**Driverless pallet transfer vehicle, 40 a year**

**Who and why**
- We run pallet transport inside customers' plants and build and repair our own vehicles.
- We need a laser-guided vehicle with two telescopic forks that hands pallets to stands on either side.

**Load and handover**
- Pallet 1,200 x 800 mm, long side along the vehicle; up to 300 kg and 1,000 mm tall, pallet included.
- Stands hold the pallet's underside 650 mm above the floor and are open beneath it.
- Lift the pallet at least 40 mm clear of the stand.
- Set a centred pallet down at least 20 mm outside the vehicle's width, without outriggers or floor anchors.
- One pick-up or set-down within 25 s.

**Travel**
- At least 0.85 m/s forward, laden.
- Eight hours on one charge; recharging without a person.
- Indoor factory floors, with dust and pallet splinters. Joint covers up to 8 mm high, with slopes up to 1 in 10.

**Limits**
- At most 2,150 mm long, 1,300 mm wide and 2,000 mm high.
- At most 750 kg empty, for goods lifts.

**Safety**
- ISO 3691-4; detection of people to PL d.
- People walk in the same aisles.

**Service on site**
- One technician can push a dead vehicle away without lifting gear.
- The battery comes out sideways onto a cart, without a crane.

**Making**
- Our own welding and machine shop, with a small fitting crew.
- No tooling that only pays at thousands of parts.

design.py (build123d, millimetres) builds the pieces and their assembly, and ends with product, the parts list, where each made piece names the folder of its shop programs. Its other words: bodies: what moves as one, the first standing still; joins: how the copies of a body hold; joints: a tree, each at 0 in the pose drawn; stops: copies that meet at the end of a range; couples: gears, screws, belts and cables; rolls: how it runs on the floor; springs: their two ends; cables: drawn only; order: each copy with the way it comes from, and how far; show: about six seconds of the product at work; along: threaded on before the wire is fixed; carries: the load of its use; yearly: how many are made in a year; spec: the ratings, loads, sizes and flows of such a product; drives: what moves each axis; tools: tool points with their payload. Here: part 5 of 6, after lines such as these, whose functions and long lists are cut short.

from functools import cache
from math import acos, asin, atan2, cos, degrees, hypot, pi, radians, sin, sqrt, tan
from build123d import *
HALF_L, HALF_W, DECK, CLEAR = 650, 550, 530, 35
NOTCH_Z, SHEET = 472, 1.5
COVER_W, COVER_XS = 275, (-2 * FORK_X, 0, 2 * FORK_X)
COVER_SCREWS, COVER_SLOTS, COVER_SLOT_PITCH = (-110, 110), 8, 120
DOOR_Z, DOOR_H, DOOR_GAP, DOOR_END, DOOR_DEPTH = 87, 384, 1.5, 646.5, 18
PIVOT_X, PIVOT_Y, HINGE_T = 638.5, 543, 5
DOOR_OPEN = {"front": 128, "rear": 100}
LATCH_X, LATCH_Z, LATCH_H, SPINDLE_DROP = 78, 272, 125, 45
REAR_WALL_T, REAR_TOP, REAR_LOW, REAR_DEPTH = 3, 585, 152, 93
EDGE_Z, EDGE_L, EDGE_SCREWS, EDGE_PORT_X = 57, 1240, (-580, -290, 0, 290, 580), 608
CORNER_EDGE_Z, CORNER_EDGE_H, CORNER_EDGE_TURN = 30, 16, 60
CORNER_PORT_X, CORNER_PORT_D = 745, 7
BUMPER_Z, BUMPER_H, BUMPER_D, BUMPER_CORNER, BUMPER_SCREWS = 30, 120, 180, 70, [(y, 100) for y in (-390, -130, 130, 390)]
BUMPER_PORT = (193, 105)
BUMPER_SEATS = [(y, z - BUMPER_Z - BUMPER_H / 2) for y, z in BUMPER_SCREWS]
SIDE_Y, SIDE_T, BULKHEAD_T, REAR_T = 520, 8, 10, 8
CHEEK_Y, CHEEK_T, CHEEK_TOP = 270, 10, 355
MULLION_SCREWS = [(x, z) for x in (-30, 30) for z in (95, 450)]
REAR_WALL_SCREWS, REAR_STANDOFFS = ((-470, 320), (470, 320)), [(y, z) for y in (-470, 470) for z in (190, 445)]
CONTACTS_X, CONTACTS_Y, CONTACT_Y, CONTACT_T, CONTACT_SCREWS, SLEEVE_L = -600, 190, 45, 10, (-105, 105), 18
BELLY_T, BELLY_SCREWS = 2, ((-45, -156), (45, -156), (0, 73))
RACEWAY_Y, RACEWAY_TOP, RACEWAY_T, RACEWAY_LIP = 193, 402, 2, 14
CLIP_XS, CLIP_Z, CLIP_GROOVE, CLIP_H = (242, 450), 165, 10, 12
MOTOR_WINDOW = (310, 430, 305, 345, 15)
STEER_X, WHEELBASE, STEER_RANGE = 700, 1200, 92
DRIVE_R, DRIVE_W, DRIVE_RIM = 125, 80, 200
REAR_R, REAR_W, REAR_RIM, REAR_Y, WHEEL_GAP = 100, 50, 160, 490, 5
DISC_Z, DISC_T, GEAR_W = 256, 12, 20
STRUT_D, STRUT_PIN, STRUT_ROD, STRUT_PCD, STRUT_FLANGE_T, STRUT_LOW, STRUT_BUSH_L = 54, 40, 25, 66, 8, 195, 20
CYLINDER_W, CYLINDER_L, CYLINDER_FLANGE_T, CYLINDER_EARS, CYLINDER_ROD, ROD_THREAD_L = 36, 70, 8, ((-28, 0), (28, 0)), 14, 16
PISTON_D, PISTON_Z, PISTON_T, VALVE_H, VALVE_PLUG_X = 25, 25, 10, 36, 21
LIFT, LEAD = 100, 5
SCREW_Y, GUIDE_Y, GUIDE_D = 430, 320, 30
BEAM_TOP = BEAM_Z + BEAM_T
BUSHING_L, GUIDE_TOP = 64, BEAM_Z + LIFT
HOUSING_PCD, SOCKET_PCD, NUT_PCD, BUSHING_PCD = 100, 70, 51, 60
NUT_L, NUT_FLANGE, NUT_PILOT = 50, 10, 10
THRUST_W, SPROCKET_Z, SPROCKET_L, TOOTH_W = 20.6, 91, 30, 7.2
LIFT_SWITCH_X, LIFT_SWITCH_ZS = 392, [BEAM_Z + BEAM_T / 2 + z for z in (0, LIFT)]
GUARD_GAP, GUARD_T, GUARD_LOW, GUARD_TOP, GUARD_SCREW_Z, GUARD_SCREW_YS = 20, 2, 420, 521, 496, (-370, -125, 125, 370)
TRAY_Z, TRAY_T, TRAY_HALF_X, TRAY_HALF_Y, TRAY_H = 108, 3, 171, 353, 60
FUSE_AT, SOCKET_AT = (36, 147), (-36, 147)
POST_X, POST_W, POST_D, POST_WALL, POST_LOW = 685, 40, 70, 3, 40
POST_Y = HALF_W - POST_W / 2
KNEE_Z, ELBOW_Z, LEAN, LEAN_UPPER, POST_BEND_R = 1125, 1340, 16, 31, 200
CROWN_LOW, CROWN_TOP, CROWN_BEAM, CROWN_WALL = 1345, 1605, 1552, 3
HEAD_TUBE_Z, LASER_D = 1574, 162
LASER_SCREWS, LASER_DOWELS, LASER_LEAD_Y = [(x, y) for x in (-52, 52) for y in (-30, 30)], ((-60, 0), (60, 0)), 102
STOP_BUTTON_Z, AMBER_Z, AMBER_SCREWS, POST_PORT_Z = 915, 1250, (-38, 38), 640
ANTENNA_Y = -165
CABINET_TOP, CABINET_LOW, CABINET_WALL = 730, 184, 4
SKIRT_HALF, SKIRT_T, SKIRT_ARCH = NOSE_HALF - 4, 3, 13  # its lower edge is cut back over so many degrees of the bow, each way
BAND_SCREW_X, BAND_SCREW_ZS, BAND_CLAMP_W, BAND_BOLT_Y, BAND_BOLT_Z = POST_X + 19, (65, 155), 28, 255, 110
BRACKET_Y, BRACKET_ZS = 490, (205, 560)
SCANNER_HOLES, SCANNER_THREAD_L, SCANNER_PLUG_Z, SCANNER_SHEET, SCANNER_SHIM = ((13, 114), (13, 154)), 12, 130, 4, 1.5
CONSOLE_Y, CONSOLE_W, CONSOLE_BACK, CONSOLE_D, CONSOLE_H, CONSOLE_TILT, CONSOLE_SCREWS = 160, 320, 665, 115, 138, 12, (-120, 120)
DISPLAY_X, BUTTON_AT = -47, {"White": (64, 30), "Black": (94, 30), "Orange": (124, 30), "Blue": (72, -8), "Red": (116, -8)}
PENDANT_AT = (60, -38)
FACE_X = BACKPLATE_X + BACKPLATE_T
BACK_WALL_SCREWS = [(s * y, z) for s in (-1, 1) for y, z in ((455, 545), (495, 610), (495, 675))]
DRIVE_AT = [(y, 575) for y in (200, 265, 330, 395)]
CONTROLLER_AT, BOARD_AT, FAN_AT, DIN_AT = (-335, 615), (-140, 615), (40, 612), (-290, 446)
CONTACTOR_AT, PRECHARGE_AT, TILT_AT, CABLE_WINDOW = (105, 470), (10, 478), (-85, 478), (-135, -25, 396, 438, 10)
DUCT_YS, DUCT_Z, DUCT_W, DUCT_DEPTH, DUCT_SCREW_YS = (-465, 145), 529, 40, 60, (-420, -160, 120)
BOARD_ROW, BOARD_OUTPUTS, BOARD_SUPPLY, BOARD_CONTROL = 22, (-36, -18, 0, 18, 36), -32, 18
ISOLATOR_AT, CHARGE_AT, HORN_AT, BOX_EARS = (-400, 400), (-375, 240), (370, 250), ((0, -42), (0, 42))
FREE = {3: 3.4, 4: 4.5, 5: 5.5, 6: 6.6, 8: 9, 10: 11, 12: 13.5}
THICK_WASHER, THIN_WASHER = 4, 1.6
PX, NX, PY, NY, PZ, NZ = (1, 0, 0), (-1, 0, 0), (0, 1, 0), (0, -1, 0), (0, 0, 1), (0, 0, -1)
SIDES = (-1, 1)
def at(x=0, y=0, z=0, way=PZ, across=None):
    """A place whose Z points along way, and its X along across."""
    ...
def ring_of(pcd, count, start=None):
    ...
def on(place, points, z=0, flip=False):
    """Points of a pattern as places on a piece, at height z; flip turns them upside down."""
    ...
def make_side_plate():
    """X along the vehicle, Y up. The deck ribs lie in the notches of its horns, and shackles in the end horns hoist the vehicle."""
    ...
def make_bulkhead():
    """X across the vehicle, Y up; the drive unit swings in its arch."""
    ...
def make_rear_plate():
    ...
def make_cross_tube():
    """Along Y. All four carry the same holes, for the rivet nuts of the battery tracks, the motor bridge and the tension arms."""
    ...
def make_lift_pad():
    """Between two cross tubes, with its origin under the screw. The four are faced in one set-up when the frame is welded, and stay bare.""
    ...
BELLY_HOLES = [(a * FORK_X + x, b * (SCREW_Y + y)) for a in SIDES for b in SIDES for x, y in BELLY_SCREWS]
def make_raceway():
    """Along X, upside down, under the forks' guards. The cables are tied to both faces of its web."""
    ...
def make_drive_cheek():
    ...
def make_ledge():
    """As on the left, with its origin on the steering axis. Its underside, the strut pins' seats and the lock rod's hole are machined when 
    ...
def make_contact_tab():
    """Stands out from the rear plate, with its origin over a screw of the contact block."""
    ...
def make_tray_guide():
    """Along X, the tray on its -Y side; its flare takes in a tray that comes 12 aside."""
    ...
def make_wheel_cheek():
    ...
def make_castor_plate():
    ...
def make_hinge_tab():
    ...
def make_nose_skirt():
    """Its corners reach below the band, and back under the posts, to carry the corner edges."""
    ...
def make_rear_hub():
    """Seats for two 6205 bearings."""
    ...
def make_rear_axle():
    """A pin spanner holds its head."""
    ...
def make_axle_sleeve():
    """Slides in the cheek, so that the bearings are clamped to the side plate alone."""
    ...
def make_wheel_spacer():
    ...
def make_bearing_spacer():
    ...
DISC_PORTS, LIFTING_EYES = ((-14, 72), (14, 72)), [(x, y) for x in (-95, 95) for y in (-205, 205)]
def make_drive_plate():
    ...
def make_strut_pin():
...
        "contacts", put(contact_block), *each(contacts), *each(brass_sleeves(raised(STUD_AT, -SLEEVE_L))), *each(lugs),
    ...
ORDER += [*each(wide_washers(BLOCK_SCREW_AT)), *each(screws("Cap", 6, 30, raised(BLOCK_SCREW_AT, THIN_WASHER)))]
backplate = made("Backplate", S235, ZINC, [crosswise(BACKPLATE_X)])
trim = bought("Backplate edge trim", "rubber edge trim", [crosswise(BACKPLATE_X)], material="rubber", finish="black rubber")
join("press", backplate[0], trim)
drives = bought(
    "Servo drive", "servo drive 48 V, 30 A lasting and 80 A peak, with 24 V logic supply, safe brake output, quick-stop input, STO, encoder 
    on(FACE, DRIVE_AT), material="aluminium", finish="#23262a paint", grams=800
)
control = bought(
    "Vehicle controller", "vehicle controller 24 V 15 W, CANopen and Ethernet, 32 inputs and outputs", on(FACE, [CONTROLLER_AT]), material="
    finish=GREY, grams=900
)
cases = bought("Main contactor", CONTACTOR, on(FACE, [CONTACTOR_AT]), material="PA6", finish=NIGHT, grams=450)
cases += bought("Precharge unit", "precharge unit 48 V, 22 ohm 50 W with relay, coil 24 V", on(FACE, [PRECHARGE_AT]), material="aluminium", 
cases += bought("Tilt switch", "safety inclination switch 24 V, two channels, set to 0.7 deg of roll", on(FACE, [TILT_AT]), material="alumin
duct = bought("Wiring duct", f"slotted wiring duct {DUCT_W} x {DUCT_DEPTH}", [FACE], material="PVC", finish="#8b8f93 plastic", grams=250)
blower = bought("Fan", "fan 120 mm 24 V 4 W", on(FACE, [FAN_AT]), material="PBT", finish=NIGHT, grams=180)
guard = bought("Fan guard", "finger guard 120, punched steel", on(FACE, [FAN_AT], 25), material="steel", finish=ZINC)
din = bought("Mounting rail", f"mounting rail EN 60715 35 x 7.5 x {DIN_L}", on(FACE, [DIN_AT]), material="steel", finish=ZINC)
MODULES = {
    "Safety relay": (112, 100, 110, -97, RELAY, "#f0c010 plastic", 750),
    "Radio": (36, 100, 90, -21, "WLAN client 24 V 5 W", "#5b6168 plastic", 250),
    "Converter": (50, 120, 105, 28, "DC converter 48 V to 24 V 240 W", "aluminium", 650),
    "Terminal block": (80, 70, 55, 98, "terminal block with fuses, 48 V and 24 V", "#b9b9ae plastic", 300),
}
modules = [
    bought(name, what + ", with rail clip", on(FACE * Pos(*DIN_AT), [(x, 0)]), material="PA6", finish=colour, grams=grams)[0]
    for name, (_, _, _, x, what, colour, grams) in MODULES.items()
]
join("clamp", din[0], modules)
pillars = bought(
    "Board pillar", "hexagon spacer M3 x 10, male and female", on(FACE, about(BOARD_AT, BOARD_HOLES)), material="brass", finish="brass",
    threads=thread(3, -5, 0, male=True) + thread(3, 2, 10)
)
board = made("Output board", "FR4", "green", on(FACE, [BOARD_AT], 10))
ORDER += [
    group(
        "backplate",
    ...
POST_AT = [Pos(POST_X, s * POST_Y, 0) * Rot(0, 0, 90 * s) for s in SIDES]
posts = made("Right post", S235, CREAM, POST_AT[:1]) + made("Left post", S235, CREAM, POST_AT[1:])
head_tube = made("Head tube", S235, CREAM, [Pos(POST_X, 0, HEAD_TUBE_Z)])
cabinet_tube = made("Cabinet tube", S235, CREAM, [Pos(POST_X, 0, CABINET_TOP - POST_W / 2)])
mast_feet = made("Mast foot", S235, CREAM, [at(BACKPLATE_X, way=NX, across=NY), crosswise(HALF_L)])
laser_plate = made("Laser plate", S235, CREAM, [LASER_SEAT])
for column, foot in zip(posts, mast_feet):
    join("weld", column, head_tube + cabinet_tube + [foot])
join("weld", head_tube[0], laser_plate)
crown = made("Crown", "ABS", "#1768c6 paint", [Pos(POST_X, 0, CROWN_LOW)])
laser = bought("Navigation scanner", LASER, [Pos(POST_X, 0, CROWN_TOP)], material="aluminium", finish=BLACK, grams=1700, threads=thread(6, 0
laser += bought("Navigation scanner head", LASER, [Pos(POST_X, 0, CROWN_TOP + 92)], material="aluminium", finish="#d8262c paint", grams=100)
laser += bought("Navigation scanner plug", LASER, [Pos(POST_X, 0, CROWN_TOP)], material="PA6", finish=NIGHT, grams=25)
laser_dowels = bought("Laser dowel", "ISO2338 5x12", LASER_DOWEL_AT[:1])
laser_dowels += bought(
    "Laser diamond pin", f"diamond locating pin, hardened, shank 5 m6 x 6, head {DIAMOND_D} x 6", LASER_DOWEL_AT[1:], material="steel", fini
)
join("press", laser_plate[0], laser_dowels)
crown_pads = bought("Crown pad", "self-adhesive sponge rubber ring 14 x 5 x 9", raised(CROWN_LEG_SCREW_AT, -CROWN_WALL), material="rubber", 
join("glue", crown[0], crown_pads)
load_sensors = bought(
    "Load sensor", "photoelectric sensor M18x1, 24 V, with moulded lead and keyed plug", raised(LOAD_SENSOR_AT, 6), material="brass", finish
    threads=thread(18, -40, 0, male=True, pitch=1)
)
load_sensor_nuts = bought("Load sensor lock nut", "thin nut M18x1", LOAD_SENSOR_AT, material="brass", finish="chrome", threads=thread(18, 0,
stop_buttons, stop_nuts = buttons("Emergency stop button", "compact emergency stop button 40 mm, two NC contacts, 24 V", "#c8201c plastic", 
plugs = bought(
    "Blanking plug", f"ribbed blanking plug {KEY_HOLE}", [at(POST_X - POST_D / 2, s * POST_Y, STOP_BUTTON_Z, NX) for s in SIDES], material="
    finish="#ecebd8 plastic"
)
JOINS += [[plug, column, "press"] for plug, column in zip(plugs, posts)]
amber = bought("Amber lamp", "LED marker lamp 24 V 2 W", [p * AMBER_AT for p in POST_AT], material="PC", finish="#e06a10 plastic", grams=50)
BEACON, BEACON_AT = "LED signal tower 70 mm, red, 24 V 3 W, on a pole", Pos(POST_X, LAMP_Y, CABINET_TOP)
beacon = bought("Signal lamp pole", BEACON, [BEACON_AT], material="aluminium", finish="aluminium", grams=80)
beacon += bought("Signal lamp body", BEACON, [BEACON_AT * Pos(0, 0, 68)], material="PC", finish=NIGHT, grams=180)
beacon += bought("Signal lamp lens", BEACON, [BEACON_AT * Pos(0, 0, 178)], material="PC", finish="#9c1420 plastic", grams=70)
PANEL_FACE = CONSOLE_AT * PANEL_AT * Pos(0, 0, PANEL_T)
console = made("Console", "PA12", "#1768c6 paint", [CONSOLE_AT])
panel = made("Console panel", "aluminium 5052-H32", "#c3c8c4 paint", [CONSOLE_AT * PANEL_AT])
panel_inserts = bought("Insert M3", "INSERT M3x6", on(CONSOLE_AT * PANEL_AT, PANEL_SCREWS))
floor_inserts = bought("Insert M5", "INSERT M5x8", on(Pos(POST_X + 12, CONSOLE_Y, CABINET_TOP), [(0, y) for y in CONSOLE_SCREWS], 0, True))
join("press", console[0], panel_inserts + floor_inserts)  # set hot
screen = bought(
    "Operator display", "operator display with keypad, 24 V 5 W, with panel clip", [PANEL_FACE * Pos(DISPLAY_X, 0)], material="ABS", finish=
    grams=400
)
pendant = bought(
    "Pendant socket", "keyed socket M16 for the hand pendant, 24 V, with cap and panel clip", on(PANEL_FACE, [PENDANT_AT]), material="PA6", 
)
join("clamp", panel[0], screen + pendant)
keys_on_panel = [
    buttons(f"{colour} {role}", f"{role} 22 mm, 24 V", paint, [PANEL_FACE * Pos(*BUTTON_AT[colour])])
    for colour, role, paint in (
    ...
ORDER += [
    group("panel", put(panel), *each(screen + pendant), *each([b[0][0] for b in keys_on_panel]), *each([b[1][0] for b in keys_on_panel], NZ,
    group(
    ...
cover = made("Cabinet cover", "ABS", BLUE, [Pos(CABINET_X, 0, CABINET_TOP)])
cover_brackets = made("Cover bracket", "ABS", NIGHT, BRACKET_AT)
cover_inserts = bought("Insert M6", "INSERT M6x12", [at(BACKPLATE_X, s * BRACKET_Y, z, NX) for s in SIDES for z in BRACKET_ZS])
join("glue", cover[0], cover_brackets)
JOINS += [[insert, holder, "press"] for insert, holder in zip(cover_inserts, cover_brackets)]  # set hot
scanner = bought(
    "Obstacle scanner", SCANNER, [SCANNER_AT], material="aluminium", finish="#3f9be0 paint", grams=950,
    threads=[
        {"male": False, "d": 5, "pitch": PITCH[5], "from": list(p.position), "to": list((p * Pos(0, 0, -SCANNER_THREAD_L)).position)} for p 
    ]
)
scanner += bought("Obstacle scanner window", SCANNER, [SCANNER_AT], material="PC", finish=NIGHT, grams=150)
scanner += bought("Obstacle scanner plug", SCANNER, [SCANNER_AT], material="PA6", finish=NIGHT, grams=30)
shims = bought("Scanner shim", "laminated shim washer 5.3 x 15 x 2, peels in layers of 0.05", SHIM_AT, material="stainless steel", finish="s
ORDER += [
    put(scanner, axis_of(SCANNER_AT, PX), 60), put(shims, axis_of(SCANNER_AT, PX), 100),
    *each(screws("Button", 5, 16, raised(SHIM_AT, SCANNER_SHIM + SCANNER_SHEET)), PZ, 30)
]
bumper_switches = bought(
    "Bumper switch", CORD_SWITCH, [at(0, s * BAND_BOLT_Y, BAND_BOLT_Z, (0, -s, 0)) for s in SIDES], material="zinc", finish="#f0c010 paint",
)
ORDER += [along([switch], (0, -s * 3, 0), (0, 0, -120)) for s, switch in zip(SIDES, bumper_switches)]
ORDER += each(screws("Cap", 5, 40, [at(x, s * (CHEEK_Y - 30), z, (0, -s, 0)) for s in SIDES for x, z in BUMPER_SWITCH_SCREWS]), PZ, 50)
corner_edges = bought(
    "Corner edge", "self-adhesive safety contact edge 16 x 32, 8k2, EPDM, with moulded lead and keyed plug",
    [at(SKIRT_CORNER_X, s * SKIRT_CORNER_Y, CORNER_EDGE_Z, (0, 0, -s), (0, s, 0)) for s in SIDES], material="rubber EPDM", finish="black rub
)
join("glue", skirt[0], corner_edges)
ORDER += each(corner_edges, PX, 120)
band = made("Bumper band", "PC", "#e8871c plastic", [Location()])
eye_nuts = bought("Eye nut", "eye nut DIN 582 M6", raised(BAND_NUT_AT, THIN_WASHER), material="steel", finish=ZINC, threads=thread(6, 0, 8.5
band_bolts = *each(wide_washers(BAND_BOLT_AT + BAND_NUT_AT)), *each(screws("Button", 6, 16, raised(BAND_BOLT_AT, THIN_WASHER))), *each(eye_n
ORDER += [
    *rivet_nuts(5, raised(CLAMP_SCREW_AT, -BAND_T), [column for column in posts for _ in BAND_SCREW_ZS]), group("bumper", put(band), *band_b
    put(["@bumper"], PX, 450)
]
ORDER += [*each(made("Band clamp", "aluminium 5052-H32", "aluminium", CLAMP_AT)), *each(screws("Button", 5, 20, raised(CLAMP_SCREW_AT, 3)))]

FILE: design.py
ORDER += [group("cabinet cover", put(cover), put(cover_brackets, NX, 80), *each(cover_inserts, PZ, 30)), put(["@cabinet cover"], PX, 400)]
low_cover_screws, high_cover_screws = (screws("Cap", 6, 20, [at(HALF_L, s * BRACKET_Y, z, NX) for s in SIDES]) for z in BRACKET_ZS)
ORDER += each(low_cover_screws, PZ, 50)

# ---- Doors
LATCH = "quarter-turn flush door latch with detent and panel clip"
for s, side in zip(SIDES, ("right", "left")):
    wall = at(0, s * (SIDE_Y + SIDE_T), 0, (0, s, 0), (-s, 0, 0))
    mullion = made("Mullion", S235, DARK, [wall])
    buffers = bought(
        "Door buffer", "self-adhesive EPDM foam pad 20 x 30, 25 thick", on(wall, [(a * 28, LATCH_Z) for a in SIDES], 3), material="foam", finish="black rubber"
    )
    join("glue", mullion[0], buffers)
    ORDER += [*each(mullion), *each(screws("Button", 5, 10, on(wall, MULLION_SCREWS, 3))), *each(buffers)]
    for a, end in zip(SIDES, ("rear", "front")):
        body, latch = f"{side} {end} door", f"{side} {end} latch"
        leaf = made("Right door" if a * s > 0 else "Left door", DC01, CREAM, [at(a * DOOR_X, s * HALF_W, DOOR_Z + DOOR_H / 2, (0, -s, 0), (s, 0, 0))], body)
        spot = at(a * LATCH_X, s * HALF_W, LATCH_Z - SPINDLE_DROP, (0, s, 0), (-s, 0, 0))
        lock = bought("Door latch", LATCH, [spot], body, material="zinc", finish=BLACK, grams=160) + bought(
            "Door latch spindle", LATCH, [spot], latch, material="zinc", finish="chrome", grams=30, threads=thread(5, CAM_Z - 3.5, CAM_Z + 8)
        )
        cam = bought("Latch cam", "latch cam 45 for an 8 mm square", [spot * Rot(0, 0, 90 - 90 * a * s)], latch, material="steel", finish=ZINC)
        cam_screw = screws("Button", 5, 10, [spot * at(z=CAM_Z - 4, way=NZ)], latch)
        join("clamp", leaf[0], lock[:1])
        pivot = Pos(a * PIVOT_X, s * PIVOT_Y, 0)
        washer = bought("Hinge washer", "NYLON M5", [pivot * Pos(0, 0, DOOR_Z - 1)])
        pins = bought("Hinge pin", "ISO2338 5x12", [pivot * Pos(0, 0, TAB_ZS[0]), pivot * at(z=TAB_ZS[1] + HINGE_T, way=NZ)])
        JOINS += [[hinge_pin, tab, "press"] for hinge_pin, tab in zip(pins, tabs[2 * CORNERS.index((a, s)) :])]
        hinge(body, "frame", pivot * at(z=DOOR_Z + DOOR_H / 2, way=(0, 0, -a * s)), range=[0, DOOR_OPEN[end]], after={latch: 90})
        hinge(latch, body, spot, range=[0, 90], holds_by=lock)
        ORDER += [
            group(body, put(leaf), *each(lock)), put(washer, (0, s, 0), 30), put(["@" + body], (0, s, 0), 60), *each(pins, NZ, 30),
            along(cam, (0, -s * 10, 0), (a * 30, 0, 0), (0, -s * 30, 0)), *each(cam_screw, PZ, 30)
        ]

# ---- Contact edges, rear and deck
for s in SIDES:
    rail = at(0, s * (SIDE_Y + SIDE_T), EDGE_Z, PX, (0, s, 0))
    carrier = made("Edge rail", "aluminium 6063-T6", ANODISED, [rail])
    edge = bought("Contact edge", "safety contact edge 48 x 39, 8k2, EPDM", [rail], material="rubber EPDM", finish="black rubber", grams=1050)
    join("press", carrier[0], edge)  # its foot is drawn in along the rail, and grips there
    ORDER += [
        put(carrier, (0, s, 0), 50), *each(screws("Button", 5, 12, [at(x, s * (SIDE_Y + SIDE_T + 4), EDGE_Z, (0, s, 0)) for x in EDGE_SCREWS])),
        put(edge, NX, 1350)
    ]
REAR_FACE = at(-HALF_L, way=NX, across=NY)
ORDER += [*each(made("Rear wall", S235, CREAM, [REAR_FACE])), *each(screws("Button", 6, 10, on(REAR_FACE, REAR_WALL_SCREWS, REAR_WALL_T)))]
STANDOFF_L = REAR_DEPTH - 3
ORDER += each(hex_spacers("Cover standoff", 6, STANDOFF_L, 10, on(REAR_FACE, REAR_STANDOFFS, REAR_WALL_T)))
ORDER += each(made("Rear cover", "ABS", "#1768c6 paint", [REAR_FACE * Pos(0, REAR_TOP, REAR_WALL_T)]), PZ, 120)
PIECES["Rear cover"]["inside"] = NIGHT
ORDER += [
    *each(bought("Washer M6", "ISO7089 M6", on(REAR_FACE, REAR_STANDOFFS, REAR_WALL_T + REAR_DEPTH))),
    *each(screws("Button", 6, 16, on(REAR_FACE, REAR_STANDOFFS, REAR_WALL_T + REAR_DEPTH + THIN_WASHER)))
]
rear_guard = bought(
    "Rear bumper", "safety bumper 1130 x 120 x 180, foam on an aluminium back, 8k2", [at(-HALF_L, 0, BUMPER_Z + BUMPER_H / 2, NX, NY)], material="polyurethane",
    finish="black rubber", grams=3700, threads=thread(8, 0, 12, BUMPER_SEATS)
)
ORDER += [*each(rear_guard), *each(screws("Cap", 8, 16, on(crosswise(REAR_T - HALF_L), BUMPER_SCREWS)), PZ, 30)]
BACK_WALL_AT = crosswise(HALF_L - SHEET)
ORDER += [along(made("Back wall", DC01, CREAM, [BACK_WALL_AT]), (-10, 0, 0), (0, 0, 300))]

for k, x in enumerate(COVER_XS, 1):
    lid, rib = made("Deck cover", DC01, CREAM, [at(x, 0, DECK, NZ)]), made("Deck rib", DC01, CREAM, [at(x, 0, DECK - SHEET, NZ)])
    join("weld", lid[0], rib)  # spots, not a seam
    ORDER += [group(f"deck cover {k}", put(lid), put(rib, NZ, 70)), put([f"@deck cover {k}"], PZ, 120)]
ORDER += each(screws("Button", 4, 10, [at(x + dx, s * (SIDE_Y + SIDE_T / 2), DECK) for x in COVER_XS for dx in COVER_SCREWS for s in SIDES]))
ORDER += each(screws("Button", 5, 10, on(BACK_WALL_AT, BACK_WALL_SCREWS, 0, True)) + high_cover_screws, PZ, 50)
BELLY_AT = Pos(0, 0, CLEAR - BELLY_T)
ORDER += [put(made("Belly pan", "aluminium 5052-H32", "aluminium", [BELLY_AT]), NZ, 60), *each(screws("Button", 6, 12, on(BELLY_AT, BELLY_HOLES, 0, True)))]


# ================================================================ Wiring
# Rails
#   48 V  four 12 V 100 Ah blocks in series > fuse 50 A on the battery > connector > isolator > terminal block; 16 mm2.
#   48 V  charging, 30 A: contacts > charging contactor > the isolator's battery side; 10 mm2. The contacts are dead unless the vehicle is docked.
#         With the isolator open nothing behind it is fed, so the controller dies and the charging contactor drops.
#   48 V  drives' bus, 35 A lasting and 55 A for seconds: terminal block > main contactor > traction drive (16 mm2) > the other drives (6 mm2).
#         The precharge unit bridges the contactor with 22 ohm, 2.2 A at most, until the bus is at 44 V.
#   24 V  10 A: terminal block > converter > the terminal block's fuses > controller, safety relay, output board and the drives' logic; 1.5 mm2.
# Drives, from the middle outward: traction, steering, lift, reach
#   Each has one cable for its motor's phases and spring brake (traction 4 mm2, the others 1.5 mm2) and one for its encoder.
#   Logic supply and CANopen are looped from drive to drive, so positions are kept through every stop.
#   Each has a lead of its own from the safety relay, for quick stop and safe torque off.
#   With the forks out, the lift's current is held to about 330 kg on the forks, well under the 455 that would tip the vehicle.
# Controller
#   Steering encoder (CANopen), two steering switches, the upper lift switch, both laser scanners, radio, console with the pendant's jog keys,
#   the state of all the relay's inputs, the coils of the charging contactor and the precharge unit, and three load sensors: the middle one sees
#   the pallet, the outer ones an overhang. The forks go out only when the stand reports, by radio, that it is ready.
#   At a stand it stops 50 ahead of the pallet's middle, so that a load 1,000 tall clears the crown.
# Safety relay; nothing that it does rests on the controller
#   In: the traction motor's safety encoder (speed and direction), the steering encoder's SSI channels, the lift's sin/cos as its drive passes it on,
#   two fork switches, the lower lift switch, tilt switch, scanner, two stop buttons, two bumper switches, two contact edges, two corner edges,
#   rear bumper, key switch, the pendant's enabling switch, reset, the contactor's mirror contact and the switches of both lock valves.
#   Out: the four drives singly, main contactor, the scanner's field selection, both lock valves.
#   Every stop is of category 1 (IEC 60204-1). The motor brakes with 780 N at the tyre, which takes a friction of 0.3, and the relay watches the ramp;
#   torque goes off and the brake closes at standstill, or at once if the ramp is missed. The brake's 1280 N take a friction of 0.47.
#   Stop buttons, bumpers and edges then drop the main contactor too, until reset. Key switch and enabling switch let the vehicle creep off a bumper.
#   Forward, 1 m/s: laden, it stops in 0.75 m with 0.12 s of delay. The field reaches 1.3 m ahead of the bumper, and 0.55 m more than the stop at any speed.
#   It starts again 2 s after the far field is clear; once anything has been in the near field, 0.5 m from the bumper, only after a reset.
#   In curves the flank moves sideways at 0.3 m/s at most, and the field is widened inward over the ground that the flank will sweep.
#   Backward or with the field muted, 0.2 m/s: it stops in 31 mm with 0.03 s of delay; with the trip that is 56 of 79 behind, and 40 of 61 ahead.
#   Steered past 45 deg, or turning out from rest, 0.1 m/s: the flank runs on 7 mm; with the trip that is 12, of 19 at the doors and 14 at the band's screws.
#   It travels only with the forks centred and lowered, and the forks leave the middle only with both lock valves shut.
#   The tilt switch senses roll, and counts only while a fork is out of the middle, so ramps, braking and curves don't trip it.
#   It then stops the reach, and the lift as soon as its encoder turns upward.
# Output board
#   Switched by the controller: two amber lamps, signal lamp, horn, fan.
CABLES = []
BEND = 3.1  # radius, in diameters
RED_CORE, BLACK_CORE, SERVO_ORANGE, ENCODER_GREEN, SAFETY_YELLOW, SIGNAL_GREY = (
    f"{c} plastic"
    for c in ("#b3201c", "#151515", "#e2701c", "#2f8a4a", "#e5c01e", "#6f747a")
)


def to(**changes):
    return changes


def route(start, *moves):
    """The points of a run. A move is a point, or to(the coordinates that change)."""
    points = [Vector(start)]
    for move in moves:
        points.append(Vector(*[move.get(k, v) for k, v in zip("xyz", points[-1])]) if isinstance(move, dict) else Vector(move))
    return points


def cable(d, finish, *runs):
    """Each run is (body, start, corner, ...) and is tied to its body; between two runs the cable hangs free."""
    through = []
    for body, *corners in runs:
        points = route(*corners)
        ways = [(b - a).normalized() for a, b in zip(points, points[1:])]
        stations = [(points[0], ways[0])]
        for corner, a, b in zip(points[1:], ways, ways[1:]):
            lead = BEND * d * tan(radians(a.get_angle(b)) / 2)
            stations += [(corner - a * lead, a), (corner + b * lead, b)]
        through += [[body, [round(v, 2) for v in p], [round(v, 4) for v in way]] for p, way in [*stations, (points[-1], ways[-1])]]
    CABLES.append({"d": d, "finish": finish, "through": through})


def wire(d, finish, *corners):
    cable(d, finish, ("frame", *corners))


LANES = [(FACE_X + x, DUCT_Z + z) for x in range(6, DUCT_DEPTH - 2, 7) for z in (-14, 14, 7, -7, 0)]


def ducted(d, finish, first, second, *moving):
    """A lead that runs along the duct, in the next free lane. Its two ends each lead from a terminal to a point above or below the duct."""
    x, z = LANES.pop(0)
    ends = [route(*corners) for corners in (first, second)]
    for end in ends:
        last = end[-1]
        end += [Vector(last.X, last.Y, z)] * (last.Y < DUCT_YS[1]) + [Vector(x, last.Y, z)]
    cable(d, finish, *moving, ("frame", *ends[0], *reversed(ends[1])))


def point(place, x=0, y=0, z=0):
    return (place * Pos(x, y, z)).position


def motor_plug(face, size, k, out=0):
    """The mouth of a servo's power (0) or encoder (1) plug, or a point out from it."""
    return point(face, size / 2 + PLUG_H + out, 0, MOTOR_PLUGS[k] - SERVO[size][0])


def module_x(name, share=0.6):
    return FACE_X + share * MODULES[name][2]


RELAY_Y, RADIO_Y, CONVERTER_Y, TERMINALS_Y = (DIN_AT[0] + module[3] for module in MODULES.values())
RELAY_X, RELAY_FRONT, TERMINALS_X = module_x("Safety relay"), module_x("Safety relay", 1), module_x("Terminal block", 1)
CONTROLLER_X, DRIVE_X, BOARD_X, STAND_X = FACE_X + 63, FACE_X + DRIVE_DEPTH + 10, FACE_X + 14, FACE_X + 86
RELAY_LOW, RELAY_HIGH, TERMINALS_LOW, TERMINALS_HIGH = (DIN_AT[1] + z for z in (-42, 42, -10, 10))
CONTROLLER_YS, (CONTROLLER_LOW, CONTROLLER_HIGH) = [CONTROLLER_AT[0] + y for y in CONTROLLER_COLUMNS], [CONTROLLER_AT[1] + z for z in CONTROLLER_ROWS]
DRIVE_YS, DRIVE_LOW = [y for y, _ in DRIVE_AT], DRIVE_AT[0][1] - DRIVE_H / 2 - 8
STO_Z, CAN_Z, BUS_Z, LOGIC_Z = (DRIVE_AT[0][1] + z for z in DRIVE_ROWS)
POWER_X, FEEDBACK_X = (FACE_X + x for x in DRIVE_SOCKETS)
OUTPUT_YS, OUTPUT_Z, INPUT_Z = [BOARD_AT[0] + x for x in BOARD_OUTPUTS], BOARD_AT[1] + BOARD_ROW, BOARD_AT[1] - BOARD_ROW
WINDOW_Z, STUD_X, CHARGE_X = 418, FACE_X + 82, HALF_L - BULKHEAD_T - 82
LEG_Y, SOCKET_Z, WALL_Y, UNDER_RACEWAY = -TRAY_HALF_Y - TRAY_T - 16, TRAY_Z + SOCKET_AT[1], 4.5 - SIDE_Y, RACEWAY_TOP - RACEWAY_T - 3.5
UNDER_TUBE = CABINET_TOP - POST_W - 3


def terminal(x, y, z, stand=STAND_X):
    return (x, y, z), to(x=stand)


def at_controller(column, y):
    return terminal(CONTROLLER_X, CONTROLLER_YS[column] + y, CONTROLLER_LOW + 6)


RELAY_TOP_YS, RELAY_FRONT_YS = ([RELAY_Y + y for y in range(first, 51, 8)] for first in (-50, -46))


def at_relay():
    """The next free one of its upper terminals."""
    return terminal(RELAY_X, RELAY_TOP_YS.pop(0), RELAY_HIGH)


def at_relay_front():
    return terminal(RELAY_FRONT, RELAY_FRONT_YS.pop(0), DIN_AT[1] + 15, RELAY_FRONT + 22)


def at_drive(n, z, k):
    """From a plug on the face of drive n to place k above the duct's end."""
    return (DRIVE_X, DRIVE_YS[n] - 10, z), to(x=DRIVE_X + 20), to(y=DRIVE_YS[0] - 50), (STAND_X, DUCT_YS[1] - 3 - 5 * k, max(z, 590))


def along_backplate(k):
    """From the left side, along the backplate's foot, to under the duct's end."""
    return to(x=FACE_X + 3 + 6 * (k // 4)), to(z=392 + 5 * (k % 4)), to(y=DUCT_YS[1] + 9 + 5 * (k % 4))


# ---- 48 V
POLE_ENDS = [point(pole, LUG_L, 0, 4) for pole in POLE_AT]
for start, end in zip(POLE_ENDS[1::2], POLE_ENDS[2::2]):
    wire(9, BLACK_CORE, start, end)
wire(9, RED_CORE, POLE_ENDS[0], to(y=LEG_Y), to(z=SOCKET_Z), to(x=FUSE_AT[0] + 28))
wire(9, RED_CORE, (FUSE_AT[0] - 28, LEG_Y, SOCKET_Z), to(x=SOCKET_AT[0] + 25))
wire(9, BLACK_CORE, POLE_ENDS[-1], point(POLE_AT[-1], 80, 0, 4), to(y=LEG_Y), to(x=-92), to(z=SOCKET_Z), to(x=SOCKET_AT[0] - 25))
PLUG_LEADS = [(point(LEG_FACE, SOCKET_AT[0], SOCKET_AT[1] + s * 14, PLUG_BACK), to(y=WALL_Y), to(x=170 + s * 6, z=CLIP_Z + s * CLIP_GROOVE)) for s in SIDES]
wire(9, RED_CORE, *PLUG_LEADS[1], to(x=608), to(z=ISOLATOR_AT[1]), to(y=ISOLATOR_AT[0] - 28))
wire(
    9, RED_CORE, (615, ISOLATOR_AT[0] + 28, ISOLATOR_AT[1]), to(y=-320), to(y=-120, z=WINDOW_Z), to(x=750), to(y=TERMINALS_Y + 10, z=TERMINALS_LOW),
    to(x=TERMINALS_X)
)
wire(
    9, BLACK_CORE, *PLUG_LEADS[0], to(x=626), to(z=458), to(y=-170), to(y=-102, z=WINDOW_Z), to(x=765), to(y=TERMINALS_Y + 30, z=TERMINALS_LOW),
    to(x=TERMINALS_X)
)
CHARGE_LEADS = [(point(STUD_AT[k], LUG_L, 0, 4), to(x=CONTACTS_X + 52), to(z=130), to(y=RACEWAY_Y + 8 * s, z=300), to(z=UNDER_RACEWAY)) for k, s in enumerate(SIDES)]
wire(7, BLACK_CORE, *CHARGE_LEADS[0], to(x=470), to(x=520, z=378), to(x=585), to(y=60), to(y=-20, z=404), to(y=-84), to(x=700), to(z=448), to(y=TERMINALS_Y + 40))
wire(
    7, RED_CORE, *CHARGE_LEADS[1], to(x=500), to(x=550, z=378), to(x=605), to(y=110), (635, -20, 449), to(y=-340), to(z=300),
    to(x=CHARGE_X - 23, y=CHARGE_AT[0] + 15), to(z=CHARGE_AT[1]), to(x=CHARGE_X)
)
wire(7, RED_CORE, (CHARGE_X, CHARGE_AT[0] - 15, CHARGE_AT[1]), to(x=CHARGE_X - 23), to(y=-455), to(z=380), to(x=626), to(y=ISOLATOR_AT[0] - 28))
wire(9, RED_CORE, (TERMINALS_X, TERMINALS_Y + 30, TERMINALS_HIGH), to(x=775), to(y=CONTACTOR_AT[0] - 15, z=CONTACTOR_AT[1]), to(x=STUD_X))
wire(9, RED_CORE, (STUD_X, CONTACTOR_AT[0] + 15, CONTACTOR_AT[1]), to(x=775), to(y=DRIVE_YS[0] - 10), to(x=835), to(z=BUS_Z - 7), to(x=DRIVE_X))
wire(
    9, BLACK_CORE, (TERMINALS_X, TERMINALS_Y + 10, TERMINALS_HIGH), to(x=786), to(y=0, z=450), to(x=768, y=100), to(y=DRIVE_YS[0] + 2), to(x=826), to(z=BUS_Z + 7),
    to(x=DRIVE_X, y=DRIVE_YS[0] - 10)
)
for s in SIDES:
    z = CONTACTOR_AT[1] - s * 17
    wire(3, RED_CORE, (FACE_X + 30, PRECHARGE_AT[0] + 20, PRECHARGE_AT[1] - s * 14), to(x=STUD_X - 6), to(y=CONTACTOR_AT[0] + s * 15, z=z), to(z=z + s * 11))
for y, next_y in zip(DRIVE_YS, DRIVE_YS[1:]):
    for d, finish, z in ((5, BLACK_CORE, BUS_Z + 7), (5, RED_CORE, BUS_Z - 7), (6, SIGNAL_GREY, CAN_Z), (4, SIGNAL_GREY, LOGIC_Z)):
        wire(d, finish, (DRIVE_X, y + 10, z), to(x=DRIVE_X + 22), to(y=next_y - 10), to(x=DRIVE_X))


# ---- Motors: the traction cables rise on the steering axis; the reach cables swing in a loop behind the rear fork, and run beside the lift's on the raceway
# The traction cables are torsion cables for 180 deg/m. They arch freely over the left cheek, and are tied to the bulkhead on their way back
ARCH_X, ARCH_Y, ARCH_ZS = 790, 419, (371, 381, 362)


def along_bulkhead(k):
    """From the arch's end to the bulkhead: power (0), encoder (1) or safety encoder (2)."""
    return (ARCH_X, ARCH_Y, ARCH_ZS[k]), to(x=HALF_L + 6)


def up_yoke(k, on_plug, z, in_port):
    """From plug k of the traction motor, along it at height z, through its port in the disc, and up beside the steering axis."""
    x, y = DISC_PORTS[1 - k]
    plug = motor_plug(TRACTION_FACE, 110, k) + Vector(on_plug)
    return "yoke", plug, to(z=z), to(x=STEER_X + x + in_port, y=y), to(z=302), to(x=STEER_X + x / 2 + in_port, y=0), to(z=340)


for k, (d, finish, x) in enumerate(((9, SERVO_ORANGE, POWER_X), (7, ENCODER_GREEN, FEEDBACK_X))):
    way_back = "frame", *along_bulkhead(k), to(y=DRIVE_YS[0]), to(x=x), to(z=DRIVE_LOW)
    cable((11, d)[k], finish, up_yoke(k, (5 - 10 * k, 5 * k), 233, -3.5 * k), way_back)
    on_unit = (UNIT, motor_plug(STEER_FACE, 60, k), motor_plug(STEER_FACE, 60, k, 50 - 22 * k), to(z=520 - 28 * k))
    cable(d, finish, on_unit, ("frame", (x + 45, DRIVE_YS[1], 450 - 15 * k), to(x=x), to(z=DRIVE_LOW)))
    lying = RACEWAY_TOP + d / 2
    wire(
        d, finish, motor_plug(LIFT_FACE, 80, k), to(x=-165), to(x=-100 + 50 * k, z=lying), to(x=-60 + 50 * k), to(y=RACEWAY_Y - 6 - 12 * k), to(x=590 + 17 * k),
        to(y=DRIVE_YS[2]), to(z=316 + 18 * k), to(x=x), to(z=DRIVE_LOW)
    )
    on_frame = (
        "frame", (-500 + 18 * k, RACEWAY_Y - 25, lying), to(y=RACEWAY_Y + 18 - 12 * k), to(x=545 + 15 * k), to(y=DRIVE_YS[3]), to(z=316 + 18 * k),
        to(x=x), to(z=DRIVE_LOW)
    )
    cable(d, finish, ("lift frame", motor_plug(REACH_FACE, 60, k), to(x=-460 + 10 * k)), on_frame)

# ---- Links to the controller
console_lead = point(PANEL_FACE, 0, -34, -32), to(x=POST_X + 12, y=CONSOLE_Y - 4, z=752), to(z=660), to(x=STAND_X + 14, y=DUCT_YS[1] - 40)
ducted(7, SIGNAL_GREY, console_lead, terminal(CONTROLLER_X, CONTROLLER_YS[1] + 16, CONTROLLER_HIGH - 6, STAND_X + 14))
ENCODER_LEADS = [(UNIT, point(ENCODER_BOX, 42, y, -42), point(ENCODER_BOX, 64, y, -42), to(z=400)) for y in (4, -4)]
ducted(6, SIGNAL_GREY, [(800, -140, 475)], terminal(CONTROLLER_X, CONTROLLER_YS[2], CONTROLLER_HIGH - 6, STAND_X + 14), ENCODER_LEADS[0])
SCANNER_LEADS = [(point(SCANNER_AT, -SCANNER_PLUG_L, y, SCANNER_PLUG_Z), to(x=898), to(z=385), to(x=800, z=430)) for y in (-8, 0, 8)]
ducted(6, SIGNAL_GREY, SCANNER_LEADS[0], terminal(CONTROLLER_X, CONTROLLER_YS[2] - 14, CONTROLLER_HIGH - 6, STAND_X + 14))
ducted(6, SIGNAL_GREY, at_drive(0, CAN_Z, 0), terminal(CONTROLLER_X, CONTROLLER_YS[2] + 14, CONTROLLER_HIGH - 6, STAND_X + 14))
ducted(4, SIGNAL_GREY, at_controller(1, 18), terminal(BOARD_X, BOARD_AT[0] + BOARD_CONTROL, INPUT_Z))
ducted(4, SIGNAL_GREY, at_controller(1, 10), terminal(FACE_X + 30, PRECHARGE_AT[0] - 15, PRECHARGE_AT[1]))
charge_coil = (625, CHARGE_AT[0] + 29, CHARGE_AT[1]), to(y=-300), to(z=378), to(y=-55), to(z=408), to(x=STAND_X)
ducted(4, SIGNAL_GREY, at_controller(1, 2), charge_coil)
ducted(4, SIGNAL_GREY, at_controller(1, -6), at_relay_front())
wire(5, SIGNAL_GREY, (module_x("Radio"), RADIO_Y - 10, RELAY_HIGH), to(x=STAND_X + 8), to(y=CONTROLLER_YS[1] - 15, z=CONTROLLER_LOW), to(x=CONTROLLER_X))
for k, sensor in enumerate(load_sensors):
    wire(
        4, SIGNAL_GREY, point(place_of(sensor), z=-40), to(x=STAND_X - 10 + 5 * (k == 2)), to(y=CONTROLLER_YS[1] - 18 + 8 * k), to(z=CONTROLLER_HIGH + 6),
        to(x=CONTROLLER_X)
    )
for k, (x, y) in enumerate(place for colour, place in BUTTON_AT.items() if colour not in ("Blue", "Black")):
    depth, end = (-49, -57, -53)[k], (30 - 9 * k, 14 - 21 * k)
    wire(3, SIGNAL_GREY, point(PANEL_FACE, x, y, -38), point(PANEL_FACE, x, y, depth), point(PANEL_FACE, *end, depth), point(PANEL_FACE, *end, -32))
wire(3, SIGNAL_GREY, *[point(PANEL_FACE, x, PENDANT_AT[1], z) for x, z in ((PENDANT_AT[0], -20), (PENDANT_AT[0], -44), (30, -44), (30, -32))])

# ---- Position switches: the forks' leads lie on the left beam, and swing in a loop to a tie on the side plate at half the lift's height
for k, s in enumerate(SIDES):
    riser = [(FACE_X + 22, 290, 415), to(x=FACE_X + 3), to(x=FACE_X + 22, y=DUCT_YS[1] + 16)] if s > 0 else [(800, -155, 460)]
    ducted(4, SIGNAL_GREY, riser, at_controller(2, -18 + 7 * k), (UNIT, point(place_of(steering_switches[k])), to(z=350)))
    outside = point(place_of(lift_switches[k])), to(y=SIDE_Y + 19), to(x=440), to(x=500, z=330 + 6 * k), to(x=590 + 5 * k)
    lead = *outside, to(y=SIDE_Y - 10), to(x=632 - 5 * k), to(y=350 + 6 * k), *along_backplate(k)
    ducted(4, (SAFETY_YELLOW, SIGNAL_GREY)[k], lead, at_controller(2, 3) if k else at_relay())
    on_lift = "lift frame", point(place_of(fork_sensors[k])), to(z=410), to(y=SCREW_Y - 25 - 5 * k), to(z=BEAM_TOP + 2), to(x=LIFT_SWITCH_X + 20)
    lead = (600, SIDE_Y - 4, BEAM_TOP + LIFT / 2 - 5 * s), to(x=632 - 5 * k), to(z=322 - 6 * k), to(y=364 + 6 * k), *along_backplate(2 + k)
    ducted(4, SAFETY_YELLOW, lead, at_relay(), on_lift)

# ---- 24 V
for z, step in ((TERMINALS_LOW, -52), (TERMINALS_HIGH, 52)):
    wire(4.5, SIGNAL_GREY, (TERMINALS_X, TERMINALS_Y - 34, z), to(x=742), to(z=DIN_AT[1] + step), to(y=CONVERTER_Y + 5), to(x=module_x("Converter")))
wire(4, SIGNAL_GREY, (TERMINALS_X, TERMINALS_Y - 15, TERMINALS_LOW), to(x=744), to(z=381), to(y=RELAY_Y + 45), to(z=RELAY_LOW + 2), to(x=RELAY_X))
for k, load in enumerate((at_controller(0, 0), terminal(BOARD_X, BOARD_AT[0] + BOARD_SUPPLY, INPUT_Z), at_drive(0, LOGIC_Z, 1))):
    ducted(4, SIGNAL_GREY, terminal(TERMINALS_X, TERMINALS_Y - 24 + 8 * k, TERMINALS_HIGH), load)

# ---- Safety circuit
for k, s in enumerate(SIDES):
    edge = (EDGE_PORT_X, s * (SIDE_Y + SIDE_T + 8), EDGE_Z), to(y=s * 505), to(x=634), to(y=s * 465, z=88), to(x=FACE_X + 9), to(y=s * 428, z=150)
    cord = (SWITCH_BACK, s * BAND_BOLT_Y, BAND_BOLT_Z), to(x=790), to(z=140), to(y=s * (CHEEK_Y + CHEEK_T + 3)), to(x=FACE_X + 9), to(y=s * 300, z=200)
    corner = (CORNER_PORT_X, s * (SKIRT_HALF - 2 * SKIRT_T), CORNER_EDGE_Z), to(y=s * 522), to(z=70), (FACE_X + 15, s * 428, 150)
    valve_plug = point(CYLINDER_AT[k], VALVE_PLUG_X, 0, CYLINDER_L + VALVE_H / 2)
    on_unit = UNIT, valve_plug, to(x=790), to(y=s * CHEEK_Y)  # its loop passes through the cheek's window
    valve = (730, s * 312, valve_plug.Z), to(x=FACE_X + 15)
    for n, (lead, *moving) in enumerate(((edge,), (corner,), (valve, on_unit), (cord,))):
        if s > 0:
            ducted(4, SAFETY_YELLOW, (*lead, *along_backplate(4 + n)[1:]), at_relay(), *moving)
        else:
            cable(4, SAFETY_YELLOW, *moving, ("frame", *lead, to(z=350 + 5 * n), to(x=STAND_X, y=RELAY_Y - 36 + 18 * n), to(z=RELAY_LOW), to(x=RELAY_X)))
    wire(2, "steel", (SWITCH_EYE, s * BAND_BOLT_Y, BAND_BOLT_Z), point(place_of(eye_nuts[k]), z=EYE_H))  # the band's cord
rear_lead = (-HALF_L, *BUMPER_PORT), to(x=CONTACTS_X + 52), to(z=UNDER_RACEWAY), to(x=520), to(x=560, z=384), to(x=626), to(y=130)
ducted(4, SAFETY_YELLOW, (*rear_lead, to(y=80, z=415), to(y=-35), to(x=STAND_X)), at_relay())
for lead in SCANNER_LEADS[1:]:  # its outputs, and its field selection
    ducted(4, SAFETY_YELLOW, lead, at_relay())
ducted(4, SAFETY_YELLOW, terminal(FACE_X + 24, *TILT_AT), at_relay())
# Reset, key switch and the pendant's enabling switch
for k, (spot, back, (x, y)) in enumerate(((BUTTON_AT["Blue"], -38, (0, 5.5)), (BUTTON_AT["Black"], -38, (-5, 2.5)), ((PENDANT_AT[0] + 4, PENDANT_AT[1]), -20, (5, 2.5)))):
    lead = point(PANEL_FACE, *spot, back), point(PANEL_FACE, *spot, back - 24), (POST_X + 12 + x, CONSOLE_Y + y, 754)
    ducted(4, SAFETY_YELLOW, (*lead, to(z=648 - 5 * k), to(x=STAND_X, y=DUCT_YS[1] - 45 - 5 * k)), at_relay_front())
for n in range(len(DRIVE_YS)):  # quick stop and safe torque off
    ducted(4, SAFETY_YELLOW, at_drive(n, STO_Z + 10 - 5 * n, 2 + n), at_relay_front())
ducted(4, SAFETY_YELLOW, terminal(FACE_X + 70, CONTACTOR_AT[0], CONTACTOR_AT[1] + 18), at_relay_front())
# The encoders of traction, steering and lift
ducted(6, ENCODER_GREEN, (*along_bulkhead(2), to(y=DUCT_YS[1] + 9), to(x=FACE_X + 30), to(z=430)), at_relay_front(), up_yoke(1, (-2, -6), 221, 3.5))
ducted(6, ENCODER_GREEN, [(806, -132, 475)], at_relay_front(), ENCODER_LEADS[1])
ducted(5, ENCODER_GREEN, at_drive(2, STO_Z - 10, 6), at_relay_front())


# ---- Mast
def down_post(s, x, aside, port):
    """From above the stop button, past its contact block, and out of the port; port is (x, z) from the middle of that hole."""
    y = s * POST_Y
    return (x, y, STOP_BUTTON_Z + 110), (x, y + s * aside, STOP_BUTTON_Z + 40), to(z=STOP_BUTTON_Z - 80), (
        POST_X + port[0], y + s * 8, POST_PORT_Z + 70
    ), to(z=POST_PORT_Z + port[1])


def down_arch(x):
    """From the head tube down the right post's bends."""
    (knee_x, knee_z), (elbow_x, elbow_z) = POST_PATH[1:3]
    corner = elbow_x - (HEAD_TUBE_Z - elbow_z) * tan(radians(LEAN_UPPER))
    return to(x=x, y=ANTENNA_Y - 60), to(y=-POST_Y - corner), to(y=-POST_Y - elbow_x, z=elbow_z), to(y=-POST_Y - knee_x, z=knee_z)


wire(
    7, SIGNAL_GREY, (POST_X, LASER_LEAD_Y, CROWN_TOP + LASER_PLUG_Z), to(z=HEAD_TUBE_Z), to(x=662, y=-100), *down_arch(662), *down_post(-1, 662, 8, (-5, 3)),
    to(y=-450), to(x=STAND_X), to(y=CONTROLLER_YS[0], z=CONTROLLER_HIGH), to(x=CONTROLLER_X)
)
aerial = (POST_X, ANTENNA_Y, HEAD_TUBE_Z - 12), to(z=HEAD_TUBE_Z), *down_arch(672), *down_post(-1, 672, 9, (0, -6)), to(y=-460), to(x=STAND_X)
ducted(3, BLACK_CORE, aerial, terminal(module_x("Radio"), RADIO_Y + 10, RELAY_HIGH))
for k, s in enumerate(SIDES):
    lamp, y = POST_AT[k] * AMBER_AT, s * POST_Y
    wire(
        4, SIGNAL_GREY, point(lamp), point(lamp, z=-POST_W / 2), (POST_X, y, KNEE_Z), *down_post(s, 677, -11, (5, -5)), to(y=s * 495), to(x=716), to(z=UNDER_TUBE),
        to(y=OUTPUT_YS[3 * k]), to(z=OUTPUT_Z), to(x=BOARD_X)
    )
    lead = [
        (POST_X + POST_D / 2 - 38, y, STOP_BUTTON_Z), to(x=668), to(z=STOP_BUTTON_Z - 25), to(x=POST_X + 10, z=STOP_BUTTON_Z - 70), to(z=POST_PORT_Z + 90),
        to(x=POST_X + 6, z=POST_PORT_Z + 40), to(z=POST_PORT_Z + 4)
    ]
    across = [to(y=483), to(x=722), to(z=UNDER_TUBE), to(y=DUCT_YS[1] - 60), to(x=STAND_X)] if s > 0 else [to(y=-470), to(x=STAND_X + 8, y=-442)]
    ducted(4, SAFETY_YELLOW, lead + across, at_relay())

# ---- Other loads of the output board; their leads are tied under the cabinet tube
wire(4, SIGNAL_GREY, point(BEACON_AT, z=68), to(z=665), to(x=715), to(y=OUTPUT_YS[1]), to(z=OUTPUT_Z), to(x=BOARD_X))
horn_lead = (HALF_L + 20, HORN_AT[0] + 28, HORN_AT[1]), to(y=436), to(z=640), to(x=716, z=UNDER_TUBE - 6)
wire(4, SIGNAL_GREY, *horn_lead, to(y=OUTPUT_YS[2]), to(z=OUTPUT_Z), to(x=BOARD_X))
wire(3, SIGNAL_GREY, (FACE_X + 13, FAN_AT[0] - 60, OUTPUT_Z), to(y=-45), to(x=712), to(y=OUTPUT_YS[4]), to(x=BOARD_X))

def copies(name, shape):
    return [place * shape for place in PLACES[name]]


if __name__ == "__main__":
    assembly = Compound(
        children=[
            *copies("Side plate", make_side_plate()),  # Side plate
            *copies("Bulkhead", make_bulkhead()),  # Bulkhead
            *copies("Rear plate", make_rear_plate()),  # Rear plate
            *copies("Cross tube", make_cross_tube()),  # Cross tube
            *copies("Lift pad", make_lift_pad()),  # Lift pad
            *copies("Drive cheek", make_drive_cheek()),  # Drive cheek
            *copies("Ledge", make_ledge()),  # Ledge
            *copies("Wheel cheek", make_wheel_cheek()),  # Wheel cheek
            *copies("Castor plate", make_castor_plate()),  # Castor plate
            *copies("Hinge tab", make_hinge_tab()),  # Hinge tab
            *copies("Nose skirt", make_nose_skirt()),  # Nose skirt
            *copies("Raceway", make_raceway()),  # Raceway
            *copies("Contact tab", make_contact_tab()),  # Contact tab
            *copies("Tray guide", make_tray_guide()),  # Tray guide
            *copies("Plunger tab", make_plunger_tab()),  # Plunger tab
            *copies("Rivet nut M5", rivet_nut(5)),  # Rivet nut M5
            *copies("Bulkhead edge trim", edge_trim(*MOTOR_WINDOW, BULKHEAD_T)),  # Bulkhead edge trim
            *copies("Cable bush 10x8", cable_bush(10, 8)),  # Cable bush 10x8
            *copies("Rear hub", make_rear_hub()),  # Rear hub
            *copies("Rear tyre", tyre(REAR_R, REAR_RIM, REAR_W)),  # Rear tyre
            *copies("Wheel bearing outer", ring(33.7, 52, 0, 15)),  # Wheel bearing outer
            *copies("Wheel bearing inner", ring(25, 33.6, 0, 15)),  # Wheel bearing inner
            *copies("Bearing spacer", make_bearing_spacer()),  # Bearing spacer
            *copies("Wheel spacer", make_wheel_spacer()),  # Wheel spacer
            *copies("Axle sleeve", make_axle_sleeve()),  # Axle sleeve
            *copies("Rear axle", make_rear_axle()),  # Rear axle
            *copies("End cap", make_end_cap()),  # End cap
            *copies("Cap screw M10x25, nylon patch", cap_screw(10, 25)),  # Cap screw M10x25, nylon patch
            *copies("Castor plate bearing", castor_top()),  # Castor plate bearing
            *copies("Castor fork", castor_fork()),  # Castor fork
            *copies("Castor wheel", castor_wheel()),  # Castor wheel
            *copies("Cap screw M10x16, nylon patch", cap_screw(10, 16)),  # Cap screw M10x16, nylon patch
            *copies("Yoke disc", make_yoke_disc()),  # Yoke disc
            *copies("Yoke web", make_yoke_web()),  # Yoke web
            *copies("Yoke gusset", make_yoke_gusset()),  # Yoke gusset
            *copies("Ring gear", make_ring_gear()),  # Ring gear
            *copies("Slewing bearing outer", slewing_outer()),  # Slewing bearing outer
            *copies("Slewing bearing inner", slewing_inner()),  # Slewing bearing inner
            *copies("Cap screw M8x50, nylon patch", cap_screw(8, 50)),  # Cap screw M8x50, nylon patch
            *copies("Traction motor", servo_case(110)),  # Traction motor
            *copies("Traction motor rotor", servo_rotor(110)),  # Traction motor rotor
            *copies("Cap screw M8x20, nylon patch", cap_screw(8, 20)),  # Cap screw M8x20, nylon patch
            *copies("Traction gearbox", wheel_gearbox_case()),  # Traction gearbox
            *copies("Traction gearbox output", wheel_gearbox_output()),  # Traction gearbox output
            *copies("Traction gearbox input", gearbox_input(110, 34.6 - HUB_MOTOR)),  # Traction gearbox input
            *copies("Drive hub", make_drive_hub()),  # Drive hub
            *copies("Drive tyre", tyre(DRIVE_R, DRIVE_RIM, DRIVE_W)),  # Drive tyre
            *copies("Drive plate", make_drive_plate()),  # Drive plate
            *copies("Cap screw M12x35, nylon patch", cap_screw(12, 35)),  # Cap screw M12x35, nylon patch
            *copies("Steering stop", make_steering_stop()),  # Steering stop
            *copies("Cap screw M10x30, nylon patch", cap_screw(10, 30)),  # Cap screw M10x30, nylon patch
            *copies("Proximity switch", pin(12, -60, 0)),  # Proximity switch
            *copies("Sensor lock nut", nut(12, 18, 6)),  # Sensor lock nut
            *copies("Steering motor", servo_case(60)),  # Steering motor
            *copies("Steering motor rotor", servo_rotor(60)),  # Steering motor rotor
            *copies("Cap screw M5x20, nylon patch", cap_screw(5, 20)),  # Cap screw M5x20, nylon patch
            *copies("Steering gearbox", planetary_case(60, FREE[8])),  # Steering gearbox
            *copies("Steering gearbox output", planetary_output(STEER_OUT - GEAR_W, STEER_OUT)),  # Steering gearbox output
            *copies("Steering gearbox input", gearbox_input(60, GEARBOX_L + CARRIER_Z - 0.4)),  # Steering gearbox input
            *copies("Cap screw M8x25, nylon patch", cap_screw(8, 25)),  # Cap screw M8x25, nylon patch
            *copies("Steering pinion", make_steering_pinion()),  # Steering pinion
            *copies("Thick washer M8", ring(8.4, 23, 0, THICK_WASHER)),  # Thick washer M8
            *copies("Steering encoder", encoder_case()),  # Steering encoder
            *copies("Steering encoder shaft", encoder_shaft()),  # Steering encoder shaft
            *copies("Cap screw M5x16, nylon patch", cap_screw(5, 16)),  # Cap screw M5x16, nylon patch
            *copies("Encoder pinion", make_encoder_pinion()),  # Encoder pinion
            *copies("Set screw M4x8, nylon patch", pin(4, -8, 0)),  # Set screw M4x8, nylon patch
            *copies("Strut sleeve", make_strut_sleeve()),  # Strut sleeve
            *copies("Lower strut bush", ring(STRUT_ROD + 0.06, STRUT_ROD + 3.04, 0, STRUT_BUSH_L)),  # Lower strut bush
            *copies("Upper strut bush", ring(STRUT_PIN + 0.06, STRUT_PIN + 4.04, 0, STRUT_BUSH_L)),  # Upper strut bush
            *copies("Strut spring", make_strut_spring()),  # Strut spring
            *copies("Strut pin", make_strut_pin()),  # Strut pin
            *copies("Lock cylinder", lock_cylinder()),  # Lock cylinder
            *copies("Lock cylinder rod", lock_cylinder_rod()),  # Lock cylinder rod
            *copies("Cap screw M12x50, nylon patch", cap_screw(12, 50)),  # Cap screw M12x50, nylon patch
            *copies("Cable bush 20x12", cable_bush(20, 12)),  # Cable bush 20x12
            *copies("Cap screw M12x30, nylon patch", cap_screw(12, 30)),  # Cap screw M12x30, nylon patch
            *copies("Ball screw", ball_screw()),  # Ball screw
            *copies("Ball nut", flanged(25, 40, 62, NUT_L, NUT_PILOT, NUT_HOLES)),  # Ball nut
            *copies("Sprocket", sprocket([0])),  # Sprocket
            *copies("Sprocket spacer", make_sprocket_spacer()),  # Sprocket spacer
            *copies("Screw housing", make_screw_housing()),  # Screw housing
            *copies("Screw bearing outer", ring(33.1, 47, 0, THRUST_W)),  # Screw bearing outer
            *copies("Screw bearing inner", ring(20, 33, 0, THRUST_W)),  # Screw bearing inner
            *copies("Bearing locknut", ring(20, 32, -6, 0)),  # Bearing locknut
            *copies("Guide socket", make_guide_socket()),  # Guide socket
            *copies("Guide post", make_guide_post()),  # Guide post
            *copies("Stop collar", clamp_collar()),  # Stop collar
            *copies("Button screw M8x25, nylon patch", button_screw(8, 25)),  # Button screw M8x25, nylon patch
            *copies("Button screw M10x30, nylon patch", button_screw(10, 30)),  # Button screw M10x30, nylon patch
            *copies("Double sprocket", sprocket([0, SPROCKET_L - TOOTH_W])),  # Double sprocket
            *copies("Motor bridge", make_motor_bridge()),  # Motor bridge
            *copies("Lift motor", servo_case(80)),  # Lift motor
            *copies("Lift motor rotor", servo_rotor(80)),  # Lift motor rotor
            *copies("Cap screw M6x20, nylon patch", cap_screw(6, 20)),  # Cap screw M6x20, nylon patch
            *copies("Lift gearbox", planetary_case(80, 8)),  # Lift gearbox
            *copies("Lift gearbox output", planetary_output(LIFT_OUT - SPROCKET_L, LIFT_OUT)),  # Lift gearbox output
            *copies("Lift gearbox input", gearbox_input(80, GEARBOX_L + CARRIER_Z - 0.4)),  # Lift gearbox input
            *copies("Long chain", chain(LONG_CHAIN)),  # Long chain
            *copies("Short chain", chain(SHORT_CHAIN)),  # Short chain
            *copies("Rivet nut M8", rivet_nut(8)),  # Rivet nut M8
            *copies("Tension arm", make_tension_arm()),  # Tension arm
            *copies("Washer M12", ring(13, 24, 0, 2.5)),  # Washer M12
            *copies("Tension sprocket", tension_sprocket()),  # Tension sprocket
            *copies("Tension sprocket bearing", tension_bearing()),  # Tension sprocket bearing
            *copies("Cap screw M8x16, nylon patch", cap_screw(8, 16)),  # Cap screw M8x16, nylon patch
            *copies("Brass sleeve", ring(8.4, 12, 0, SLEEVE_L)),  # Brass sleeve
            *copies("Cap screw M8x30, nylon patch", cap_screw(8, 30)),  # Cap screw M8x30, nylon patch
            *copies("Lift beam", make_lift_beam()),  # Lift beam
            *copies("Ball bushing", flanged(GUIDE_D, 45, 74, BUSHING_L, 0, ring_of(BUSHING_PCD, 4))),  # Ball bushing
            *copies("Button screw M10x20, nylon patch", button_screw(10, 20)),  # Button screw M10x20, nylon patch
            *copies("Fork rail", make_fork_rail()),  # Fork rail
            *copies("Toothed rail", make_toothed_rail()),  # Toothed rail
            *copies("Fork tie", make_fork_tie()),  # Fork tie
            *copies("Doubler axle", make_doubler_axle()),  # Doubler axle
            *copies("Doubling pinion", make_doubling_pinion()),  # Doubling pinion
            *copies("Doubler spacer", make_doubler_spacer()),  # Doubler spacer
            *copies("Flanged bush", flanged_bush()),  # Flanged bush
            *copies("Countersunk screw M6x20, nylon patch", sunk_screw(6, 20)),  # Countersunk screw M6x20, nylon patch
            *copies("Fork top", make_fork_top()),  # Fork top
            *copies("Fork pad", make_fork_pad()),  # Fork pad
            *copies("Fork rack", make_fork_rack()),  # Fork rack
            *copies("Top stop", make_top_stop()),  # Top stop
            *copies("End stop", make_end_stop()),  # End stop
            *copies("Stud roller", stud_roller()),  # Stud roller
            *copies("Thin nut M10x1", nut(10, 16, 5)),  # Thin nut M10x1
            *copies("Fork foot", make_fork_foot()),  # Fork foot
            *copies("Rack bracket", make_rack_bracket()),  # Rack bracket
            *copies("Fork side", make_fork_side()),  # Fork side
            *copies("Fork drive side", make_fork_drive_side()),  # Fork drive side
            *copies("End guard", make_end_guard()),  # End guard
            *copies("Side guard", make_side_guard()),  # Side guard
            *copies("Guard spacer", standoff(5, 8, GUARD_GAP, 8)),  # Guard spacer
            *copies("Idler axle", make_idler_axle()),  # Idler axle

            *copies("Idler", make_idler()),  # Idler
            *copies("Cap screw M6x35, nylon patch", cap_screw(6, 35)),  # Cap screw M6x35, nylon patch
            *copies("Countersunk screw M6x16, nylon patch", sunk_screw(6, 16)),  # Countersunk screw M6x16, nylon patch
            *copies("Cap screw M6x25, nylon patch", cap_screw(6, 25)),  # Cap screw M6x25, nylon patch
            *copies("Fork dowel", pin(8, 0, 24)),  # Fork dowel
            *copies("Cap screw M10x35, nylon patch", cap_screw(10, 35)),  # Cap screw M10x35, nylon patch
            *copies("Reach pinion", make_reach_pinion()),  # Reach pinion
            *copies("Cross shaft", make_cross_shaft()),  # Cross shaft
            *copies("Parallel key", parallel_key()),  # Parallel key
            *copies("Flange bearing housing", flange_bearing_housing()),  # Flange bearing housing
            *copies("Flange bearing insert", flange_bearing_insert()),  # Flange bearing insert
            *copies("Reach motor", servo_case(60)),  # Reach motor
            *copies("Reach motor rotor", servo_rotor(60)),  # Reach motor rotor
            *copies("Reach gearbox", angle_gearbox_case()),  # Reach gearbox
            *copies("Reach gearbox output", angle_gearbox_output()),  # Reach gearbox output
            *copies("Reach gearbox input", gearbox_input(60, 59)),  # Reach gearbox input
            *copies("Set screw M6x10, nylon patch", pin(6, -10, 0)),  # Set screw M6x10, nylon patch
            *copies("Cap screw M10x90, nylon patch", cap_screw(10, 90)),  # Cap screw M10x90, nylon patch
            *copies("Battery roller track", roller_track()),  # Battery roller track
            *copies("Battery tray", make_battery_tray()),  # Battery tray
